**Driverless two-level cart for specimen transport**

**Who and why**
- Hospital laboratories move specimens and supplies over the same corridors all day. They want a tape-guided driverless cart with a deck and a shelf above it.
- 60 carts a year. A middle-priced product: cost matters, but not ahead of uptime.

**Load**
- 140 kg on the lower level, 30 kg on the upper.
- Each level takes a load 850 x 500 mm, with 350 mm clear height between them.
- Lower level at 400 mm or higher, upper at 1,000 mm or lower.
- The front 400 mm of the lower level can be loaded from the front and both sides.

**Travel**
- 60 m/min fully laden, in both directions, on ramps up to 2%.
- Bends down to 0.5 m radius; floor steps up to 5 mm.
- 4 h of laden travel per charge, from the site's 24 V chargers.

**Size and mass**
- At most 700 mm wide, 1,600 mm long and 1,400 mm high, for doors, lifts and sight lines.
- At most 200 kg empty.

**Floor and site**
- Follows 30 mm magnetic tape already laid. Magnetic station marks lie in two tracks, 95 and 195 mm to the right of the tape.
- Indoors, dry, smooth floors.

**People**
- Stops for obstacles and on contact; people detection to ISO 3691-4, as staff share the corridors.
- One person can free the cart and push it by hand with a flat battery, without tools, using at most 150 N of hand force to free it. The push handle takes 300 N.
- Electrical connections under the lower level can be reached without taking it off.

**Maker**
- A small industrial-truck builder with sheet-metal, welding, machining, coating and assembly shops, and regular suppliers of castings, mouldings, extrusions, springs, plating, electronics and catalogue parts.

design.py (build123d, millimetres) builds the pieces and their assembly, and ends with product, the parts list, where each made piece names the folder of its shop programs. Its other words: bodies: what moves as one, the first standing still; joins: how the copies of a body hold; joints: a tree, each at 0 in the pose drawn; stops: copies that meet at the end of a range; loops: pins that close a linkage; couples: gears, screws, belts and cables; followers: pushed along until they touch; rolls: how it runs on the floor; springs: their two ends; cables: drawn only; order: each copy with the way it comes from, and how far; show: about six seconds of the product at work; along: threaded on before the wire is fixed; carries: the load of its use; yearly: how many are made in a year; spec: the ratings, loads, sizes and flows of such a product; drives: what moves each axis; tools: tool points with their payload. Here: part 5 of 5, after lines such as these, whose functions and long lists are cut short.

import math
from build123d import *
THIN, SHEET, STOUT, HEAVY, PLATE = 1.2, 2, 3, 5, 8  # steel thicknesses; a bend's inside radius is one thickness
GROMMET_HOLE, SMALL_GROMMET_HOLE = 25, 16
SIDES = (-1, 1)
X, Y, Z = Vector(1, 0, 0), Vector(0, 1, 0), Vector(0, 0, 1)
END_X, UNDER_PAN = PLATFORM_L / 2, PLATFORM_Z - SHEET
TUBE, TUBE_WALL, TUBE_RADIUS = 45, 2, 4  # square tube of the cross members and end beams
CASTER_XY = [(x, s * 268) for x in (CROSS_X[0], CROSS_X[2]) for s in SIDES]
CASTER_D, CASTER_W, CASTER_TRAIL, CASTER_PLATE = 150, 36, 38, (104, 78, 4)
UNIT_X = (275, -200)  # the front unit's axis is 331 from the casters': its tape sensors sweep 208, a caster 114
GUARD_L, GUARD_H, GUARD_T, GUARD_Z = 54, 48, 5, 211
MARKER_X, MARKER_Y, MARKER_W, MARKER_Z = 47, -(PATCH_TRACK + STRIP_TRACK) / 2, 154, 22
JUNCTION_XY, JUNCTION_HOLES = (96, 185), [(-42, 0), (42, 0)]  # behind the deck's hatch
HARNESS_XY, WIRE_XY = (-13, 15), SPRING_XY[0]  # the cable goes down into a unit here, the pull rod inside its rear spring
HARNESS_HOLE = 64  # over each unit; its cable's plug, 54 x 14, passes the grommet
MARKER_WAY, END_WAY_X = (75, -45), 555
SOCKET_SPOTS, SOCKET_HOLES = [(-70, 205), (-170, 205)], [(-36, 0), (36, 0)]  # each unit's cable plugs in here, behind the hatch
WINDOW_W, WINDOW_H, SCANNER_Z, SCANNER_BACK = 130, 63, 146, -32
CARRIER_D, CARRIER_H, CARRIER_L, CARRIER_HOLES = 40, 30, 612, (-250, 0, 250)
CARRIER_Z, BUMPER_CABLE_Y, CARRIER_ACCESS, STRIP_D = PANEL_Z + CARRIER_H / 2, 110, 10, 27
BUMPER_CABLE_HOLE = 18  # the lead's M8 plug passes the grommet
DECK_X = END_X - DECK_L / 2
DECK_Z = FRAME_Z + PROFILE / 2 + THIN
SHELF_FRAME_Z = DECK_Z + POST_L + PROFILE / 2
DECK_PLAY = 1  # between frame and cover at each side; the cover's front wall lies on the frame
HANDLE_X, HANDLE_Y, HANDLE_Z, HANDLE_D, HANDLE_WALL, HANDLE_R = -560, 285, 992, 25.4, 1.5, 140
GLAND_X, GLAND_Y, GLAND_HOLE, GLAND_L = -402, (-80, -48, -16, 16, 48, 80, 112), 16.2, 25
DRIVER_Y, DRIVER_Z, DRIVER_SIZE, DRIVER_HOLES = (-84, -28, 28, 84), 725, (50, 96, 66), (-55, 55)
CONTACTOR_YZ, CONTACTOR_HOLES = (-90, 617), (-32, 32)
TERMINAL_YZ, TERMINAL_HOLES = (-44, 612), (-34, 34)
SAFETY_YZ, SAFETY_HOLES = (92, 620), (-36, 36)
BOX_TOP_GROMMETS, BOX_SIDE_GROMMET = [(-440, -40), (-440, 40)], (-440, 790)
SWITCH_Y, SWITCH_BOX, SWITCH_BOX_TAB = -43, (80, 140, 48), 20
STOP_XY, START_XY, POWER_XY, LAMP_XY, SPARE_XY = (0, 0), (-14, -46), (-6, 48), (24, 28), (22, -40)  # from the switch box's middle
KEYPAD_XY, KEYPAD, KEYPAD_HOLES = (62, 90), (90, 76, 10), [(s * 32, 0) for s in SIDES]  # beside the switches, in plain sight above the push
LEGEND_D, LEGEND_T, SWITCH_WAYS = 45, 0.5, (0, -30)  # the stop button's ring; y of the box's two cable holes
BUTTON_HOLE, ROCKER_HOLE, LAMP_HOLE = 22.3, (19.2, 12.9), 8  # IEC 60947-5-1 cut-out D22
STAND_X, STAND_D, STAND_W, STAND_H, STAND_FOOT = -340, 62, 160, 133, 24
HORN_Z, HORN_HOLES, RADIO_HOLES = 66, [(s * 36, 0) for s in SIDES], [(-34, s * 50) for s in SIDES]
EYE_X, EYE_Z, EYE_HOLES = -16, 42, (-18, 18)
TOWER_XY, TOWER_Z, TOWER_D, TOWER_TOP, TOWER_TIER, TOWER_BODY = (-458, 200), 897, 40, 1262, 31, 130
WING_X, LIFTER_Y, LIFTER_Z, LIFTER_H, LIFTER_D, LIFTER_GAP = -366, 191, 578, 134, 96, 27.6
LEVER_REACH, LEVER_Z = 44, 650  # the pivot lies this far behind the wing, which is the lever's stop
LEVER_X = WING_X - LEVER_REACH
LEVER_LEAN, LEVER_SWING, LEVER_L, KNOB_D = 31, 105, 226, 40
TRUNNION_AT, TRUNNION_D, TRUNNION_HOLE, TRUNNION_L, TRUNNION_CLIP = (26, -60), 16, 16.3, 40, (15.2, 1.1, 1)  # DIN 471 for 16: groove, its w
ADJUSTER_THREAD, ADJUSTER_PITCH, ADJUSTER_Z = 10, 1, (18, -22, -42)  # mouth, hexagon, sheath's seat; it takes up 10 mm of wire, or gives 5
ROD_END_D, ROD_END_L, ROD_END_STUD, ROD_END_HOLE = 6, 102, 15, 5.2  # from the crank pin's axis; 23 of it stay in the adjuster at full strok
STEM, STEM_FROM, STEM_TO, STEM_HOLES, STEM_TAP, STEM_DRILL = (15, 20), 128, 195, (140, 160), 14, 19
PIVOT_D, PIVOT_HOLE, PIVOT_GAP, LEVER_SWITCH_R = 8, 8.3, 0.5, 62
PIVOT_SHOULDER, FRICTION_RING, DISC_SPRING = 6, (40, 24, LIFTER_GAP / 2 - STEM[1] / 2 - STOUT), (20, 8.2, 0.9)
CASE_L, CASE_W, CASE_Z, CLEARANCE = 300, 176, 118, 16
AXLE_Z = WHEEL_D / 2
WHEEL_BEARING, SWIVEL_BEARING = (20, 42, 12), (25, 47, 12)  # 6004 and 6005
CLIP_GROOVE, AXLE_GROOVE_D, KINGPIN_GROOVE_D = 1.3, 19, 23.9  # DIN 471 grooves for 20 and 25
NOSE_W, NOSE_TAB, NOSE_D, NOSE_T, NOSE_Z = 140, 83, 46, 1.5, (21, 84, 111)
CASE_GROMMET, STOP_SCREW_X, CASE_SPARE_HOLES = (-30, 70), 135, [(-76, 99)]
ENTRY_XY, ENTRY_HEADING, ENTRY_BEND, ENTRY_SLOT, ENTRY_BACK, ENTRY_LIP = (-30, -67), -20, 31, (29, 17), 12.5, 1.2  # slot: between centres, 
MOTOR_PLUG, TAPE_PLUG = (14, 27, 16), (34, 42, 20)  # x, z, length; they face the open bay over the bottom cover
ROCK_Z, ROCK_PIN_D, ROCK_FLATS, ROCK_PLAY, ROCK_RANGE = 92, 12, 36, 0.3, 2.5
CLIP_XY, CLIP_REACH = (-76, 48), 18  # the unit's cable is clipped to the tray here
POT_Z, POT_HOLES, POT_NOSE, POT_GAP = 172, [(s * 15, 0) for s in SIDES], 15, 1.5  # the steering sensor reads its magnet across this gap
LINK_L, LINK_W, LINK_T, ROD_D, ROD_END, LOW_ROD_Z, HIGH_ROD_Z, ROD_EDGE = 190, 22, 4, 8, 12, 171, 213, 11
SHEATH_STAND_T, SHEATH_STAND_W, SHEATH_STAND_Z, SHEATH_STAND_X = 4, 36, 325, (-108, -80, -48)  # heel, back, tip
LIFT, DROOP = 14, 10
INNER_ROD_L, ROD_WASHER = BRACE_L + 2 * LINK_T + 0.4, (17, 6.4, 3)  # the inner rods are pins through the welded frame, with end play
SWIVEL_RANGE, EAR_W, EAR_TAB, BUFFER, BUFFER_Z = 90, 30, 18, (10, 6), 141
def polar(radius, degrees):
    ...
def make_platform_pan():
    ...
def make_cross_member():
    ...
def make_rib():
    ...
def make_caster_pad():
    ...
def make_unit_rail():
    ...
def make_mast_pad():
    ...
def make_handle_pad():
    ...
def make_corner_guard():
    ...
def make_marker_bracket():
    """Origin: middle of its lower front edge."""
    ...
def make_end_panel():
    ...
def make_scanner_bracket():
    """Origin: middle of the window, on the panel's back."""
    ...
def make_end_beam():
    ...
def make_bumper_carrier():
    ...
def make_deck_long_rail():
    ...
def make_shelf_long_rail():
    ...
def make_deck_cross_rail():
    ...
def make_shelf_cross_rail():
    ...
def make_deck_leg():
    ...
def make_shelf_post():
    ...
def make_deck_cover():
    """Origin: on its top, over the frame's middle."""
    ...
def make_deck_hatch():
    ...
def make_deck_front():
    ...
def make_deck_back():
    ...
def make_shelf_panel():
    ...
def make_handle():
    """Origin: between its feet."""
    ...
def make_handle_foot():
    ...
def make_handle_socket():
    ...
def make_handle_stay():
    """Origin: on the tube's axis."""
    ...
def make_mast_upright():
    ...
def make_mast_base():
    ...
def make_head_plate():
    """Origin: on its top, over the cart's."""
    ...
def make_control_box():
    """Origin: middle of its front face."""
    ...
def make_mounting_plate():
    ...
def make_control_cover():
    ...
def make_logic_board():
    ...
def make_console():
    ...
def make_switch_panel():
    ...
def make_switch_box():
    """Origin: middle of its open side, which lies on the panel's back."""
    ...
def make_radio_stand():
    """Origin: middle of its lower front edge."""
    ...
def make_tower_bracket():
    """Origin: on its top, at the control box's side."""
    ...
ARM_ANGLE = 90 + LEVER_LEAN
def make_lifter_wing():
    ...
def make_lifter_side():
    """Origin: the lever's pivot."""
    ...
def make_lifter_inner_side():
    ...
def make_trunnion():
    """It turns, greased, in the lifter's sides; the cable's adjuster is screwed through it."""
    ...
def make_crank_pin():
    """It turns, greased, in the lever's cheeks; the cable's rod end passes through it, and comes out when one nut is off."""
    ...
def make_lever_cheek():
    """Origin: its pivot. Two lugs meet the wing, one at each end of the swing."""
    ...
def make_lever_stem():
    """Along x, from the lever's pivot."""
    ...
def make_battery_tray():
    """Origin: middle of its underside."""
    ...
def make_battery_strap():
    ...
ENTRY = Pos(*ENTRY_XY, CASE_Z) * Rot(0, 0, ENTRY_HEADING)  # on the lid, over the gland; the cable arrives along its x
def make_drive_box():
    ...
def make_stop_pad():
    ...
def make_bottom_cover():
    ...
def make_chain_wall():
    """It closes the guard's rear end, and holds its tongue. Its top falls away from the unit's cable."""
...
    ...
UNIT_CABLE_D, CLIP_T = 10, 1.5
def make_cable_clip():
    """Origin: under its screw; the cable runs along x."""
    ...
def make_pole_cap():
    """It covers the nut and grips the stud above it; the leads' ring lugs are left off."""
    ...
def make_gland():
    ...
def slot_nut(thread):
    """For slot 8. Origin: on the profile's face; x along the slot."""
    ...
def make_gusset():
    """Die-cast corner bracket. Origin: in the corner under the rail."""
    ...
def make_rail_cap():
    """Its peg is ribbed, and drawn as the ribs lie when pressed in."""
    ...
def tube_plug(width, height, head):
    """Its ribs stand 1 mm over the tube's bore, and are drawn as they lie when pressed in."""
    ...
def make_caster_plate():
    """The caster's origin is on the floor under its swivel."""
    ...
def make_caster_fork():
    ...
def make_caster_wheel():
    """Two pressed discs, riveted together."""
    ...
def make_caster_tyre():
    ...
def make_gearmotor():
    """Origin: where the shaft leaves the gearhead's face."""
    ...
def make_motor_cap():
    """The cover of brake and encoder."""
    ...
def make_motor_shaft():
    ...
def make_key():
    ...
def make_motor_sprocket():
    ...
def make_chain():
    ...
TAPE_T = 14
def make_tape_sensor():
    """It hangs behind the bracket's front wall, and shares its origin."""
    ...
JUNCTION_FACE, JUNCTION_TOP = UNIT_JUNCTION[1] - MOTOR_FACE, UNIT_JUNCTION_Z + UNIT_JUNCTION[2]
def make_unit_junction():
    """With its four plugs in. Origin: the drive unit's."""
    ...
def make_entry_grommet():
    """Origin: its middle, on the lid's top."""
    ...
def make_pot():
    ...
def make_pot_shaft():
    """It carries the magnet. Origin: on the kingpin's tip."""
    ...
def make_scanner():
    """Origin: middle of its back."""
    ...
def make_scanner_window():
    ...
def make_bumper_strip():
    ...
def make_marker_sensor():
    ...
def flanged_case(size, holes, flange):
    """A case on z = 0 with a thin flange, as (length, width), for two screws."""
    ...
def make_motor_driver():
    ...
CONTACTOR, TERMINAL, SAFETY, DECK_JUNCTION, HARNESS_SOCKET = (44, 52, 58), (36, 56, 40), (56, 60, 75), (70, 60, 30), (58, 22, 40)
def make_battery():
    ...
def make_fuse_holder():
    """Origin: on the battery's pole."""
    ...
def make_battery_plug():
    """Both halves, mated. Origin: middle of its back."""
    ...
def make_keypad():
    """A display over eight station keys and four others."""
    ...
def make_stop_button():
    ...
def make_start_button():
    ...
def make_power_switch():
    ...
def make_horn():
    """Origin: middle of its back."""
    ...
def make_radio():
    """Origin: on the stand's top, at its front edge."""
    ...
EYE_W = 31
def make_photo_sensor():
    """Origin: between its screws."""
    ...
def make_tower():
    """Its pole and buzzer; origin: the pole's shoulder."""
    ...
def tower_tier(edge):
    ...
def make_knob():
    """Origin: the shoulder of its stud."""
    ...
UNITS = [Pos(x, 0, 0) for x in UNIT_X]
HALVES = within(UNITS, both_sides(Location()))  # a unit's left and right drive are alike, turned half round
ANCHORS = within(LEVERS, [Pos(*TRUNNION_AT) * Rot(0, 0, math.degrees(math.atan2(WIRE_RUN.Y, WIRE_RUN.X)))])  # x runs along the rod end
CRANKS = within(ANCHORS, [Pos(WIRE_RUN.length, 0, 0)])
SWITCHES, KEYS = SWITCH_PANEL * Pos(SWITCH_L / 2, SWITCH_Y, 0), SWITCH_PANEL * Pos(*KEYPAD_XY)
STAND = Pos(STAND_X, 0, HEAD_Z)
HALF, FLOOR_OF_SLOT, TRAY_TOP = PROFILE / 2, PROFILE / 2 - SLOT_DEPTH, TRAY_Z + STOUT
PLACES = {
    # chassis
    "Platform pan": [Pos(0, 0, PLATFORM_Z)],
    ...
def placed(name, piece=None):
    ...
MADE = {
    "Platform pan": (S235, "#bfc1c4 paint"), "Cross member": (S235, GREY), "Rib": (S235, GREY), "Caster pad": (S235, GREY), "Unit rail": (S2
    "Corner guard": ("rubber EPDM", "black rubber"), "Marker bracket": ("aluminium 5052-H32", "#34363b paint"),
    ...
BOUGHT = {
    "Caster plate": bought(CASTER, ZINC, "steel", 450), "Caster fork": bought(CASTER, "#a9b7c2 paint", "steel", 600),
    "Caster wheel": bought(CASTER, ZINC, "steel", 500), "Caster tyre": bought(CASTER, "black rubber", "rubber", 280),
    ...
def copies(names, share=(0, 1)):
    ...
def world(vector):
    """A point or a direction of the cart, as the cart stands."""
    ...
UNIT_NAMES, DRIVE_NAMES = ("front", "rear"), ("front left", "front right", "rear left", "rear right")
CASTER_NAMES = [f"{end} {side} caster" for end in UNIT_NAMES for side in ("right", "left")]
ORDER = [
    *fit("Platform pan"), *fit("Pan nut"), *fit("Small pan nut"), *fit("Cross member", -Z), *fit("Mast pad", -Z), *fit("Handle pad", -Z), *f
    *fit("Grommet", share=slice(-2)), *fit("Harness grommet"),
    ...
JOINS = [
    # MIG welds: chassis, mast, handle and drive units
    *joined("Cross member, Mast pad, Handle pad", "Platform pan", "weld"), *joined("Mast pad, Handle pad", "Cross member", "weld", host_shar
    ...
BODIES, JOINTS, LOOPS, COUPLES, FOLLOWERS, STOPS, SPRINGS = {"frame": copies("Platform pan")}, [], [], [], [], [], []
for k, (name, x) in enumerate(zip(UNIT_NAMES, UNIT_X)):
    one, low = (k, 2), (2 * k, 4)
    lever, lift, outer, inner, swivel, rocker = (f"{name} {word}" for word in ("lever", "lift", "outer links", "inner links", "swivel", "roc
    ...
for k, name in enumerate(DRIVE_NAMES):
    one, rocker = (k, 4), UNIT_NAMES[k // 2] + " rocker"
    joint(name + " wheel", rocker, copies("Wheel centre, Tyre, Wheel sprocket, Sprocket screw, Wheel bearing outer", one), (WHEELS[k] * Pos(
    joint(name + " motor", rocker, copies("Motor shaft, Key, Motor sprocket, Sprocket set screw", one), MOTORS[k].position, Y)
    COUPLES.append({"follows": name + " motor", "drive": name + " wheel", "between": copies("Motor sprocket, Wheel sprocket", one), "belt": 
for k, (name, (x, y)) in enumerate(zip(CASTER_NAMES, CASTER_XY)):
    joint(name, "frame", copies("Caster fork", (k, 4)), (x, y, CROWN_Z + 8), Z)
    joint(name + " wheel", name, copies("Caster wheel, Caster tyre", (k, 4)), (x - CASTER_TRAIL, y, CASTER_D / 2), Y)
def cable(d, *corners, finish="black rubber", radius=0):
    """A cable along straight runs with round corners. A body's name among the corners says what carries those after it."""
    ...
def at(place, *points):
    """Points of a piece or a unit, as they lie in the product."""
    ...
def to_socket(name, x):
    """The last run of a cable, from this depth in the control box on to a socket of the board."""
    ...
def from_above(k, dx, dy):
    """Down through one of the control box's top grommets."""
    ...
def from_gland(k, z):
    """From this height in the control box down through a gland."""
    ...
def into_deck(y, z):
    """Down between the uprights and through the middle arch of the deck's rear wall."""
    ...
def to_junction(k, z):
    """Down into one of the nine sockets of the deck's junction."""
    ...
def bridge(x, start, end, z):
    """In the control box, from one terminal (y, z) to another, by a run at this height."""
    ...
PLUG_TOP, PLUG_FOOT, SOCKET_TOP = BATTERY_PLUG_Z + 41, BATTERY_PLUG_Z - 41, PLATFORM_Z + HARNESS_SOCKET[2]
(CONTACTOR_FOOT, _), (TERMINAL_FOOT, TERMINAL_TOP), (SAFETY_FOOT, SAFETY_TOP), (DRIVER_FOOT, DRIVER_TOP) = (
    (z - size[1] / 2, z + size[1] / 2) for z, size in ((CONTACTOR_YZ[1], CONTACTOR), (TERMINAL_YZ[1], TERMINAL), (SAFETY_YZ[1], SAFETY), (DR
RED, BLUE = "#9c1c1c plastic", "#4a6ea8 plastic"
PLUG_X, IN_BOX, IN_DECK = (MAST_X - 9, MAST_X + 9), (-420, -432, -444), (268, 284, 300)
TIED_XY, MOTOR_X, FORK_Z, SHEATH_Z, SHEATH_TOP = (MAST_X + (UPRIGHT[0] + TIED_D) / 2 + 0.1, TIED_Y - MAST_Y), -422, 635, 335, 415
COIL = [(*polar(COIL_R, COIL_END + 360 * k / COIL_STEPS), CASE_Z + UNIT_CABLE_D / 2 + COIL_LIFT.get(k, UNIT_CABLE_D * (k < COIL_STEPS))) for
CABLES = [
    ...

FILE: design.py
    # marker sensor; front and rear scanner and bumper
    cable(4, (MARKER_X - 10, MARKER_Y + 68, MARKER_Z + 57), (MARKER_X - 10, MARKER_Y + 68, 100), (MARKER_X - 10, MARKER_WAY[1], 125), (*MARKER_WAY, 165), (*MARKER_WAY, IN_DECK[1]), *to_junction(2, IN_DECK[2])),
    cable(4, (END_X + SCANNER_BACK, 0, SCANNER_Z), (END_WAY_X, -4, SCANNER_Z), (END_WAY_X, -4, IN_DECK[0]), (400, 110, IN_DECK[1]), *to_junction(8, IN_DECK[1] + 4)),
    cable(4, (END_X + SHEET + CARRIER_D, BUMPER_CABLE_Y, CARRIER_Z), (610, BUMPER_CABLE_Y, CARRIER_Z), (590, BUMPER_CABLE_Y, 120), (END_WAY_X, 4, 190), (END_WAY_X, 4, IN_DECK[0]),
          (400, 130, IN_DECK[1]), *to_junction(7, IN_DECK[2])),
    cable(4, (-END_X - SCANNER_BACK, 0, SCANNER_Z), (-END_WAY_X, 4, SCANNER_Z), (-END_WAY_X, 4, IN_DECK[2]), (-520, 9, IN_DECK[2]), (-385, 9, IN_DECK[2]), *into_deck(38, IN_DECK[0])[1:],
          (-200, 38, IN_DECK[0]), *to_junction(0, IN_DECK[1] + 4)),
    cable(4, (-END_X - SHEET - CARRIER_D, -BUMPER_CABLE_Y, CARRIER_Z), (-610, -BUMPER_CABLE_Y, CARRIER_Z), (-590, -BUMPER_CABLE_Y, 120), (-END_WAY_X, -4, 190), (-END_WAY_X, -4, IN_DECK[2]),
          (-520, -9, IN_DECK[2]), (-385, -9, IN_DECK[2]), *into_deck(30, IN_DECK[0])[1:], (-200, 30, IN_DECK[0]), *to_junction(1, IN_DECK[1] + 4)),
    # head: keypad, switch box, horn, radio, tower
    cable(4, *at(KEYS, (0, 0, 0), (0, 0, -22)), (-450, KEYPAD_XY[1], 1010), *from_above(1, -3, 4), *to_socket("keypad", IN_BOX[2])),
    cable(6, *at(SWITCHES, (-20, SWITCH_WAYS[0], -26), (-62, SWITCH_WAYS[0], -26)), (-474, SWITCH_Y, 980), *from_above(0, -5, 0), *to_socket("switches", IN_BOX[2])),
    cable(2.5, *at(SWITCHES, (START_XY[0], START_XY[1] + 11, -18), (START_XY[0] - 4, -12, -18), (-20, SWITCH_WAYS[0], -26))),
    cable(2.5, *at(SWITCHES, (*POWER_XY, -17), (*POWER_XY, -28), (-20, 14, -28), (-20, SWITCH_WAYS[0], -26))),
    cable(2.5, *at(SWITCHES, (*LAMP_XY, -20), (*LAMP_XY, -34), (-18, 16, -34), (-20, SWITCH_WAYS[0], -26))),
    cable(4, *at(STAND, (0, 0, HORN_Z), (-30, 0, HORN_Z)), *from_above(1, 4, 0), *to_socket("horn", -436)),
    cable(5, *at(STAND, (RADIO_HOLES[0][0], 0, STAND_H), (RADIO_HOLES[0][0], 0, STAND_H - 30)), *from_above(0, 0, -5), *to_socket("radio", IN_BOX[1])),
    cable(5, (*TOWER_XY, TOWER_Z), (*TOWER_XY, 850), (-444, 165, BOX_SIDE_GROMMET[1] + 2), (-440, 150, BOX_SIDE_GROMMET[1] + 2), (-440, 108, BOX_SIDE_GROMMET[1] + 2), *to_socket("tower", -440)),
]
for k, y in enumerate(DRIVER_Y):  # each driver: supply, motor and its serial line
    x, foot, harness_y = -390 - 7 * k, (y, DRIVER_FOOT), GLAND_Y[2 + k // 2]
    supply = [(x, y - 2, TERMINAL_TOP), (x, y - 2, DRIVER_FOOT)] if k == 1 else bridge(x, (TERMINAL_YZ[0], TERMINAL_TOP), foot, 658)
    motor = [(MOTOR_X, harness_y, FORK_Z), (MOTOR_X, y, 662), (MOTOR_X, *foot)] if k in (1, 2) else bridge(MOTOR_X, (harness_y, FORK_Z), foot, 657)
    CABLES += [cable(5, *supply), cable(6, *motor), cable(3, (IN_BOX[0], y, DRIVER_TOP), (IN_BOX[0], y, 783), *to_socket(f"driver {k + 1}", IN_BOX[0]))]
for k, (name, unit, s) in enumerate(zip(UNIT_NAMES, UNITS, SIDES)):
    lever, lift, rocker, side = name + " lever", name + " lift", name + " rocker", ("right", "left")[k]
    (x, y), (hx, hy), (gx, gz) = SOCKET_SPOTS[k], HARNESS_XY, BOX_SIDE_GROMMET
    eye_y, switch = s * (STAND_W + EYE_W) / 2, Vector(polar(LEVER_SWITCH_R, ARM_ANGLE)) + Vector(LEVER_X, LEVER_Z)
    trunnion, wire_x, dive_z = name + " trunnion", UNIT_X[k] + WIRE_XY[0], ENTRY_LIP + UNIT_CABLE_D / 2
    sheath = [trunnion, *at(ANCHORS[k], (-80, 0, 0)), "frame", (-365, s * LIFTER_Y, SHEATH_Z), (wire_x, s * LIFTER_Y, SHEATH_Z), (wire_x, s * 90, SHEATH_TOP), (wire_x, 0, SHEATH_TOP)]
    clip_y, clip_z = CLIP_XY[1] - CLIP_REACH, TRAY_TOP + CLIP_T + UNIT_CABLE_D / 2
    CABLES += [
        cable(3, *at(STAND, (EYE_X - 7, eye_y, EYE_Z - 12), (EYE_X - 50, eye_y, EYE_Z - 12)), *from_above(k, *((5, 0), (0, -5))[k]), *to_socket(side + " eye", IN_BOX[1])),
        cable(3, (switch.X, s * 148, switch.Y), (switch.X, s * 138, switch.Y), (gx, s * 142, gz - 2.5), (gx, s * 116, gz - 2.5), (-450, s * 100, gz + 10), *to_socket(side + " lever", IN_BOX[1])),
        # the lift wire and its sheath
        cable(WIRE_D, name + " rod end", *at(CRANKS[k], (-ROD_END_L, 0, 0)), *sheath, lift, *at(PLACES["Wire eye"][k], (0, 0, EYE_L)), finish="steel", radius=50),
        cable(SHEATH_D, trunnion, *at(ANCHORS[k], (ADJUSTER_Z[2], 0, 0)), *sheath, (wire_x, 0, SHEATH_STAND_Z + SOCKET_FLOOR + DROOP), radius=50),
        # the harness from two drivers and the board's tape socket to the unit's socket, and the unit's own blue cable from there by its clip and its coil into the drive box
        cable(4, (MOTOR_X, GLAND_Y[2 + k], FORK_Z), (-461, GLAND_Y[2 + k], FORK_Z), *to_socket(name + " tape", -461)),
        cable(UNIT_CABLE_D, (MOTOR_X, GLAND_Y[2 + k], FORK_Z), (MOTOR_X, GLAND_Y[2 + k], 610), *from_gland(2 + k, 572), *into_deck(27 + 13 * k, 305), (x - 14, y, 318), (x - 14, y, SOCKET_TOP)),
        cable(UNIT_CABLE_D, (x + 14, y, SOCKET_TOP), (x + 14, y, 345), *at(unit, (hx - 2.5, hy + 2.5, 345), (hx - 2.5, hy + 2.5, 222)),
              lift, *at(unit, (-26, clip_y, clip_z), (-134, clip_y, clip_z)), rocker,
              *at(unit, (-130, -62, COIL[0][2] + 2), *COIL), *at(unit * ENTRY, (-ENTRY_BEND - 18, 0, dive_z), (0, 0, dive_z), (0, 0, JUNCTION_TOP - 10 - CASE_Z)), finish=BLUE),
        cable(4, lift, *at(unit, (0, 0, POT_Z + 16), (0, 0, 200)), "frame", *at(unit, (4, hy, 225), (4, hy, IN_DECK[1])), *to_junction(5 - k, IN_DECK[1] + 8 + 30 * k)),
        # in the drive box: two motors and two tape sensors
        *[cable(6, rocker, *at(unit, (e * 45, -e * 12, AXLE_Z), (e * 26, -e * 12, AXLE_Z), (e * 26, 72, AXLE_Z), (e * MOTOR_PLUG[0], 72, MOTOR_PLUG[1]),
                               (e * MOTOR_PLUG[0], JUNCTION_FACE + MOTOR_PLUG[2], MOTOR_PLUG[1]))) for e in SIDES],
        *[cable(4, rocker, *at(half, (CASE_L / 2 + NOSE_D - NOSE_T - TAPE_T, *CASE_GROMMET), (138, *CASE_GROMMET), (138, CASE_GROMMET[0], 109), (38, CASE_GROMMET[0], 109)),
                *at(unit, (e * 38, 60, 109), (e * TAPE_PLUG[0], 60, TAPE_PLUG[1]), (e * TAPE_PLUG[0], JUNCTION_FACE + TAPE_PLUG[2], TAPE_PLUG[1])))
          for half, e in zip(HALVES[2 * k:], (1, -1))],
    ]


def steering(angle):
    """The rear unit steers against the front one."""
    return {"front swivel": angle, "rear swivel": -angle}


def bend(angle):
    """The units steer by this much, and each caster trails round the bend's centre."""
    centre = Vector(sum(UNIT_X) / 2, (UNIT_X[0] - UNIT_X[1]) / 2 / math.tan(math.radians(angle)))
    arms = [Vector(xy) - centre for xy in CASTER_XY]
    return steering(angle) | {name: round(math.degrees(math.atan2(arm.X, -arm.Y) - math.asin(CASTER_TRAIL / arm.length))) for name, arm in zip(CASTER_NAMES, arms)}


def straight(casters):
    return steering(0) | {name: -casters if name.startswith("rear") else casters for name in CASTER_NAMES}


def on_both(joint_name, value):
    return {f"{end} {joint_name}": value for end in UNIT_NAMES}


SHOW = [{"move": {"roll": 600}, "light": True, "seconds": 1.2}, {"move": {"roll": 800, **bend(45)}, "seconds": 0.9}, {"move": {"roll": 1000, **straight(0)}, "seconds": 0.8},
        {"move": {"roll": 0, **straight(180)}, "seconds": 1.5}, {"move": {**on_both("lever", LEVER_SWING), **on_both("rocker", ROCK_RANGE)}, "seconds": 0.9},
        {"move": {**on_both("rocker", 0), **steering(-SWIVEL_RANGE)}, "seconds": 0.9}]

if __name__ == "__main__":
    assembly = Compound(children=[
        *placed("Platform pan", make_platform_pan()),  # Platform pan
        *placed("Cross member", make_cross_member()),  # Cross member
        *placed("Rib", make_rib()),  # Rib
        *placed("Caster pad", make_caster_pad()),  # Caster pad
        *placed("Unit rail", make_unit_rail()),  # Unit rail
        *placed("Mast pad", make_mast_pad()),  # Mast pad
        *placed("Handle pad", make_handle_pad()),  # Handle pad
        *placed("Pan nut"),  # Pan nut
        *placed("Small pan nut"),  # Small pan nut
        *placed("Grommet", grommet(GROMMET_HOLE, SHEET)),  # Grommet
        *placed("Harness grommet", grommet(HARNESS_HOLE, SHEET)),  # Harness grommet
        *placed("Corner guard", make_corner_guard()),  # Corner guard
        *placed("Guard screw"),  # Guard screw
        *placed("Caster plate", make_caster_plate()),  # Caster plate
        *placed("Caster fork", make_caster_fork()),  # Caster fork
        *placed("Caster wheel", make_caster_wheel()),  # Caster wheel
        *placed("Caster tyre", make_caster_tyre()),  # Caster tyre
        *placed("Caster bolt"),  # Caster bolt
        *placed("Marker bracket", make_marker_bracket()),  # Marker bracket
        *placed("Marker sensor", make_marker_sensor()),  # Marker sensor
        *placed("Marker screw"),  # Marker screw
        *placed("Marker bolt"),  # Marker bolt
        *placed("Deck junction", flanged_case(DECK_JUNCTION, JUNCTION_HOLES, (96, 24))),  # Deck junction
        *placed("Harness socket", flanged_case(HARNESS_SOCKET, SOCKET_HOLES, (84, 18))),  # Harness socket
        *placed("Junction screw"),  # Junction screw
        *placed("End panel", make_end_panel()),  # End panel
        *placed("Scanner bracket", make_scanner_bracket()),  # Scanner bracket
        *placed("Scanner", make_scanner()),  # Scanner
        *placed("Scanner window", make_scanner_window()),  # Scanner window
        *placed("Scanner screw"),  # Scanner screw
        *placed("Blind plug", make_blind_plug()),  # Blind plug
        *placed("End beam", make_end_beam()),  # End beam
        *placed("Beam screw"),  # Beam screw
        *placed("Beam plug", tube_plug(TUBE, TUBE, GUARD_T)),  # Beam plug
        *placed("Bumper carrier", make_bumper_carrier()),  # Bumper carrier
        *placed("Carrier plug", tube_plug(CARRIER_D, CARRIER_H, 2)),  # Carrier plug
        *placed("Bumper strip", make_bumper_strip()),  # Bumper strip
        *placed("Bumper screw"),  # Bumper screw
        *placed("Bumper grommet", grommet(BUMPER_CABLE_HOLE, SHEET + TUBE_WALL)),  # Bumper grommet
        *placed("Deck long rail", make_deck_long_rail()),  # Deck long rail
        *placed("Deck cross rail", make_deck_cross_rail()),  # Deck cross rail
        *placed("Deck leg", make_deck_leg()),  # Deck leg
        *placed("Frame screw"),  # Frame screw
        *placed("Leg screw"),  # Leg screw
        *placed("Foot screw"),  # Foot screw
        *placed("Deck cover", make_deck_cover()),  # Deck cover
        *placed("Deck front", make_deck_front()),  # Deck front
        *placed("Deck back", make_deck_back()),  # Deck back
        *placed("Deck grommet", make_deck_grommet()),  # Deck grommet
        *placed("Hatch nut", rivet_nut(4)),  # Hatch nut
        *placed("Deck hatch", make_deck_hatch()),  # Deck hatch
        *placed("Hatch screw"),  # Hatch screw
        *placed("Cover washer", bush(12, 4.3, DECK_PLAY)),  # Cover washer
        *placed("Cover nut", slot_nut(4)),  # Cover nut
        *placed("Cover screw"),  # Cover screw
        *placed("Shelf post", make_shelf_post()),  # Shelf post
        *placed("Post screw"),  # Post screw
        *placed("Shelf long rail", make_shelf_long_rail()),  # Shelf long rail
        *placed("Shelf cross rail", make_shelf_cross_rail()),  # Shelf cross rail
        *placed("Shelf frame screw"),  # Shelf frame screw
        *placed("Post top screw"),  # Post top screw
        *placed("Rail cap", make_rail_cap()),  # Rail cap
        *placed("Gusset", make_gusset()),  # Gusset
        *placed("Gusset nut", slot_nut(6)),  # Gusset nut
        *placed("Gusset screw"),  # Gusset screw
        *placed("Shelf panel", make_shelf_panel()),  # Shelf panel
        *placed("Shelf nut", slot_nut(4)),  # Shelf nut
        *placed("Shelf screw"),  # Shelf screw
        *placed("Handle", make_handle()),  # Handle
        *placed("Handle foot", make_handle_foot()),  # Handle foot
        *placed("Handle socket", make_handle_socket()),  # Handle socket
        *placed("Socket bolt"),  # Socket bolt
        *placed("Socket nut"),  # Socket nut
        *placed("Handle stay", make_handle_stay()),  # Handle stay
        *placed("Handle bolt"),  # Handle bolt
        *placed("Stay screw"),  # Stay screw
        *placed("Stay nut"),  # Stay nut
        *placed("Mast base", make_mast_base()),  # Mast base
        *placed("Mast upright", make_mast_upright()),  # Mast upright
        *placed("Head plate", make_head_plate()),  # Head plate
        *placed("Head nut"),  # Head nut
        *placed("Panel nut"),  # Panel nut
        *placed("Cable tie", make_cable_tie()),  # Cable tie
        *placed("Upright nut", rivet_nut(6)),  # Upright nut
        *placed("Mast bolt"),  # Mast bolt
        *placed("Battery plug", make_battery_plug()),  # Battery plug
        *placed("Plug screw"),  # Plug screw
        *placed("Control box", make_control_box()),  # Control box
        *placed("Mounting plate", make_mounting_plate()),  # Mounting plate
        *placed("Box bolt"),  # Box bolt
        *placed("Control cover", make_control_cover()),  # Control cover
        *placed("Box cover screw"),  # Box cover screw
        *placed("Box nut"),  # Box nut
        *placed("Box side screw"),  # Box side screw
        *placed("Gland", make_gland()),  # Gland
        *placed("Gland nut", hex_fitting(20, 5, 16)),  # Gland nut
        *placed("Small grommet", grommet(SMALL_GROMMET_HOLE, SHEET)),  # Small grommet
        *placed("Device standoff"),  # Device standoff
        *placed("Device screw"),  # Device screw
        *placed("Motor driver", make_motor_driver()),  # Motor driver
        *placed("Contactor", flanged_case(CONTACTOR, [(0, y) for y in CONTACTOR_HOLES], (20, 76))),  # Contactor
        *placed("Terminal block", flanged_case(TERMINAL, [(0, y) for y in TERMINAL_HOLES], (20, 80))),  # Terminal block
        *placed("Safety controller", flanged_case(SAFETY, [(0, y) for y in SAFETY_HOLES], (20, 84))),  # Safety controller
        *placed("Board standoff"),  # Board standoff
        *placed("Logic board", make_logic_board()),  # Logic board
        *placed("Board screw"),  # Board screw
        *placed("Console", make_console()),  # Console
        *placed("Keypad", make_keypad()),  # Keypad
        *placed("Keypad screw"),  # Keypad screw
        *placed("Head screw"),  # Head screw
        *placed("Panel screw"),  # Panel screw
        *placed("Switch panel", make_switch_panel()),  # Switch panel
        *placed("Switch box", make_switch_box()),  # Switch box
        *placed("Switch box screw"),  # Switch box screw
        *placed("Switch box nut"),  # Switch box nut
        *placed("Stop button", make_stop_button()),  # Stop button
        *placed("Stop ring", bush(LEGEND_D, BUTTON_HOLE, LEGEND_T)),  # Stop ring
        *placed("Panel plug", make_blind_plug()),  # Panel plug
        *placed("Start button", make_start_button()),  # Start button
        *placed("Button nut", bush(29, 22, 7)),  # Button nut
        *placed("Power switch", make_power_switch()),  # Power switch
        *placed("Power lamp", snap_plug(LAMP_HOLE, 10, 4, 20)),  # Power lamp
        *placed("Radio stand", make_radio_stand()),  # Radio stand
        *placed("Stand screw"),  # Stand screw
        *placed("Horn", make_horn()),  # Horn
        *placed("Horn screw"),  # Horn screw
        *placed("Radio", make_radio()),  # Radio
        *placed("Radio screw"),  # Radio screw
        *placed("Photo sensor", make_photo_sensor()),  # Photo sensor
        *placed("Photo sensor screw"),  # Photo sensor screw
        *placed("Photo sensor nut"),  # Photo sensor nut
        *placed("Tower bracket", make_tower_bracket()),  # Tower bracket
        *placed("Tower screw"),  # Tower screw
        *placed("Tower", make_tower()),  # Tower
        *placed("Amber tier", tower_tier(0)),  # Amber tier
        *placed("Red tier", tower_tier(3)),  # Red tier
        *placed("Tower nut"),  # Tower nut
        *placed("Lifter wing", make_lifter_wing()),  # Lifter wing
        *placed("Lifter side", make_lifter_side()),  # Lifter side
        *placed("Lifter inner side", make_lifter_inner_side()),  # Lifter inner side
        *placed("Lever cheek", make_lever_cheek()),  # Lever cheek
        *placed("Lever stem", make_lever_stem()),  # Lever stem
        *placed("Stem screw"),  # Stem screw
        *placed("Stem nut"),  # Stem nut
        *placed("Knob", make_knob()),  # Knob
        *placed("Lever spacer", bush(14, 8.4, STEM[1])),  # Lever spacer
        *placed("Lever bolt"),  # Lever bolt
        *placed("Lever nut"),  # Lever nut
        *placed("Crank pin", make_crank_pin()),  # Crank pin
        *placed("Rod end", make_rod_end()),  # Rod end
        *placed("Rod end nut"),  # Rod end nut
        *placed("Lever pivot", shoulder_screw(PIVOT_SHOULDER)),  # Lever pivot
        *placed("Pivot nut"),  # Pivot nut
        *placed("Pivot shim", bush(14, PIVOT_D + 0.1, 0.5)),  # Pivot shim
        *placed("Friction ring", bush(*FRICTION_RING)),  # Friction ring
        *placed("Pivot spring", make_pivot_spring()),  # Pivot spring
        *placed("Lever switch", hex_fitting(13, 4, 0, (8, 2.5), (8, 26))),  # Lever switch
        *placed("Detent", make_detent()),  # Detent
        *placed("Detent ball", make_detent_ball()),  # Detent ball
        *placed("Detent nut"),  # Detent nut
        *placed("Trunnion", make_trunnion()),  # Trunnion
        *placed("Trunnion clip", circlip(TRUNNION_CLIP[0], TRUNNION_CLIP[2])),  # Trunnion clip
        *placed("Lever adjuster", make_lever_adjuster()),  # Lever adjuster
        *placed("Adjuster nut", hex_fitting(17, LOCK_NUT_H, ADJUSTER_THREAD)),  # Adjuster nut
        *placed("Battery tray", make_battery_tray()),  # Battery tray
        *placed("Tray screw"),  # Tray screw
        *placed("Battery", make_battery()),  # Battery
        *placed("Battery strap", make_battery_strap()),  # Battery strap
        *placed("Strap rod"),  # Strap rod
        *placed("Strap nut"),  # Strap nut
        *placed("Fuse holder", make_fuse_holder()),  # Fuse holder
        *placed("Pole nut"),  # Pole nut
        *placed("Pole cap", make_pole_cap()),  # Pole cap
        *placed("Drive box", make_drive_box()),  # Drive box
        *placed("Rocker lug", make_rocker_lug()),  # Rocker lug
        *placed("Rocker pin", make_rocker_pin()),  # Rocker pin
        *placed("Rocker clip"),  # Rocker clip
        *placed("Unit junction", make_unit_junction()),  # Unit junction
        *placed("Unit junction screw"),  # Unit junction screw
        *placed("Cable entry", make_gland()),  # Cable entry
        *placed("Entry grommet", make_entry_grommet()),  # Entry grommet
        *placed("Box grommet", grommet(SMALL_GROMMET_HOLE, STOUT)),  # Box grommet
        *placed("Axle", make_axle()),  # Axle
        *placed("Gearmotor", make_gearmotor()),  # Gearmotor
        *placed("Motor cap", make_motor_cap()),  # Motor cap
        *placed("Motor shaft", make_motor_shaft()),  # Motor shaft
        *placed("Motor washer"),  # Motor washer
        *placed("Motor bolt"),  # Motor bolt
        *placed("Key", make_key()),  # Key
        *placed("Motor sprocket", make_motor_sprocket()),  # Motor sprocket
        *placed("Sprocket set screw"),  # Sprocket set screw
        *placed("Chain", make_chain()),  # Chain
        *placed("Wheel centre", make_wheel_centre()),  # Wheel centre
        *placed("Tyre", make_tyre()),  # Tyre
        *placed("Wheel sprocket", make_wheel_sprocket()),  # Wheel sprocket
        *placed("Sprocket screw"),  # Sprocket screw
        *placed("Wheel bearing inner", bearing_ring(WHEEL_BEARING, outer=False)),  # Wheel bearing inner
        *placed("Wheel bearing outer", bearing_ring(WHEEL_BEARING, outer=True)),  # Wheel bearing outer

        *placed("Wheel spacer", make_wheel_spacer()),  # Wheel spacer
        *placed("Axle circlip", circlip(AXLE_GROOVE_D)),  # Axle circlip
        *placed("Chain wall", make_chain_wall()),  # Chain wall
        *placed("Chain guard", make_chain_guard()),  # Chain guard
        *placed("Chain guard nut"),  # Chain guard nut
        *placed("Chain guard screw"),  # Chain guard screw
        *placed("Bottom cover", make_bottom_cover()),  # Bottom cover
        *placed("Bottom cover nut"),  # Bottom cover nut
        *placed("Bottom cover screw"),  # Bottom cover screw
        *placed("Sensor bracket", make_sensor_bracket()),  # Sensor bracket
        *placed("Sensor bracket screw"),  # Sensor bracket screw
        *placed("Sensor bracket nut"),  # Sensor bracket nut
        *placed("Tape sensor", make_tape_sensor()),  # Tape sensor
        *placed("Tape sensor screw"),  # Tape sensor screw
        *placed("Stop pad", make_stop_pad()),  # Stop pad
        *placed("Stop screw"),  # Stop screw
        *placed("Stop screw nut"),  # Stop screw nut
        *placed("Kingpin", make_kingpin()),  # Kingpin
        *placed("Swivel drum", make_swivel_drum()),  # Swivel drum
        *placed("Swivel bearing inner", bearing_ring(SWIVEL_BEARING, outer=False)),  # Swivel bearing inner
        *placed("Swivel bearing outer", bearing_ring(SWIVEL_BEARING, outer=True)),  # Swivel bearing outer
        *placed("Kingpin circlip", circlip(KINGPIN_GROOVE_D)),  # Kingpin circlip
        *placed("Pot bracket", make_pot_bracket()),  # Pot bracket
        *placed("Drum screw"),  # Drum screw
        *placed("Pot", make_pot()),  # Pot
        *placed("Pot shaft", make_pot_shaft()),  # Pot shaft
        *placed("Pot screw"),  # Pot screw
        *placed("Pot nut"),  # Pot nut
        *placed("Pot set screw"),  # Pot set screw
        *placed("Suspension tray", make_suspension_tray()),  # Suspension tray
        *placed("Stop buffer", turned([(0, 0), (BUFFER[0] / 2, 0), (BUFFER[0] / 2, BUFFER[1], 1), (0, BUFFER[1])])),  # Stop buffer
        *placed("Pull rod"),  # Pull rod
        *placed("Spigot nut"),  # Spigot nut
        *placed("Clevis nut"),  # Clevis nut
        *placed("Clevis", make_clevis()),  # Clevis
        *placed("Wire eye", make_wire_eye()),  # Wire eye
        *placed("Clevis pin", make_clevis_pin()),  # Clevis pin
        *placed("Clevis clip"),  # Clevis clip
        *placed("Cable clip", make_cable_clip()),  # Cable clip
        *placed("Cable clip screw"),  # Cable clip screw
        *placed("Cable clip nut"),  # Cable clip nut
        *placed("Spring spigot", make_spring_spigot()),  # Spring spigot
        *placed("Spigot screw"),  # Spigot screw
        *placed("Spring peg", make_spring_peg()),  # Spring peg
        *placed("Spring", make_spring()),  # Spring
        *placed("Top bracket", make_top_bracket()),  # Top bracket
        *placed("Sheath stand nut"),  # Sheath stand nut
        *placed("Sheath stand", make_sheath_stand()),  # Sheath stand
        *placed("Sheath stand screw"),  # Sheath stand screw
        *placed("Sheath socket", make_sheath_socket()),  # Sheath socket
        *placed("Sheath socket nut"),  # Sheath socket nut
        *placed("Unit bolt"),  # Unit bolt
        *placed("Rod bush", make_rod_bush()),  # Rod bush
        *placed("Inner link", make_inner_link()),  # Inner link
        *placed("Link brace", make_link_brace()),  # Link brace
        *placed("Outer link", make_outer_link()),  # Outer link
        *placed("Inner rod", make_inner_rod()),  # Inner rod
        *placed("Outer rod", make_outer_rod()),  # Outer rod
        *placed("Inner rod washer", bush(*ROD_WASHER)),  # Inner rod washer
        *placed("Inner rod nut"),  # Inner rod nut
        *placed("Outer rod nut"),  # Outer rod nut
        *placed("Link pivot", shoulder_screw(LINK_T + 1)),  # Link pivot
        *placed("Link nut"),  # Link nut
    ])

product = {
    "name": "Shelf cart AGV with two drive units",
    "yearly": 60,
    "pieces": {**{name: {"folder": name.lower().replace(" ", "_"), "material": material, "finish": finish} for name, (material, finish) in MADE.items()}, **BOUGHT},
    "bodies": BODIES, "joins": JOINS, "joints": JOINTS, "loops": LOOPS, "couples": COUPLES, "followers": FOLLOWERS, "stops": STOPS, "springs": SPRINGS, "cables": CABLES, "order": ORDER,
    "rolls": {"along": world(X), "wheels": [*[[name + " wheel", tyre] for name, tyre in zip(DRIVE_NAMES, copies("Tyre"))],
                                             *[[name + " wheel", tyre] for name, tyre in zip(CASTER_NAMES, copies("Caster tyre"))]]},
    # 0.32 N m x 10 x 24 / 13 x 0.86 = 5 N m at the wheel; 3000 rpm gives 975 degrees a second, or 64 m/min
    "drives": [{"joint": name + " wheel", "by": copies("Gearmotor, Motor shaft", (k, 4)), "rated": 5, "peak": 8, "speed": 975, "brake": True} for k, name in enumerate(DRIVE_NAMES)],
    "tools": [{"on": "Deck cover-1", "at": world((DECK_X, 0, DECK_Z)), "payload_kg": 140}, {"on": "Shelf panel-1", "at": world((DECK_X, 0, SHELF_FRAME_Z + HALF + SHEET)), "payload_kg": 30}],
    "carries": [{"on": ["Deck cover-1"], "newtons": 1400}, {"on": ["Shelf panel-1"], "newtons": 300}],
    "show": SHOW,
    # 430 W is with all four drives at their rated torque. Laden at full speed on the level it takes 165 W, so 80% of the batteries' 840 Wh
    # give 4 h of travel, or a shift of 8 h in which it travels a third of the time and waits on 35 W
    "spec": {"size": [630, 1408, TOWER_TOP], "grams": 166000, "volts": 24, "watts": 430, "run_hours": 4,
             "loads": [{"on": "Handle-1", "newtons": 300, "way": world(X), "at": world((HANDLE_X, 0, HANDLE_Z))}, {"joint": "front lever", "newtons": 250}]},
}
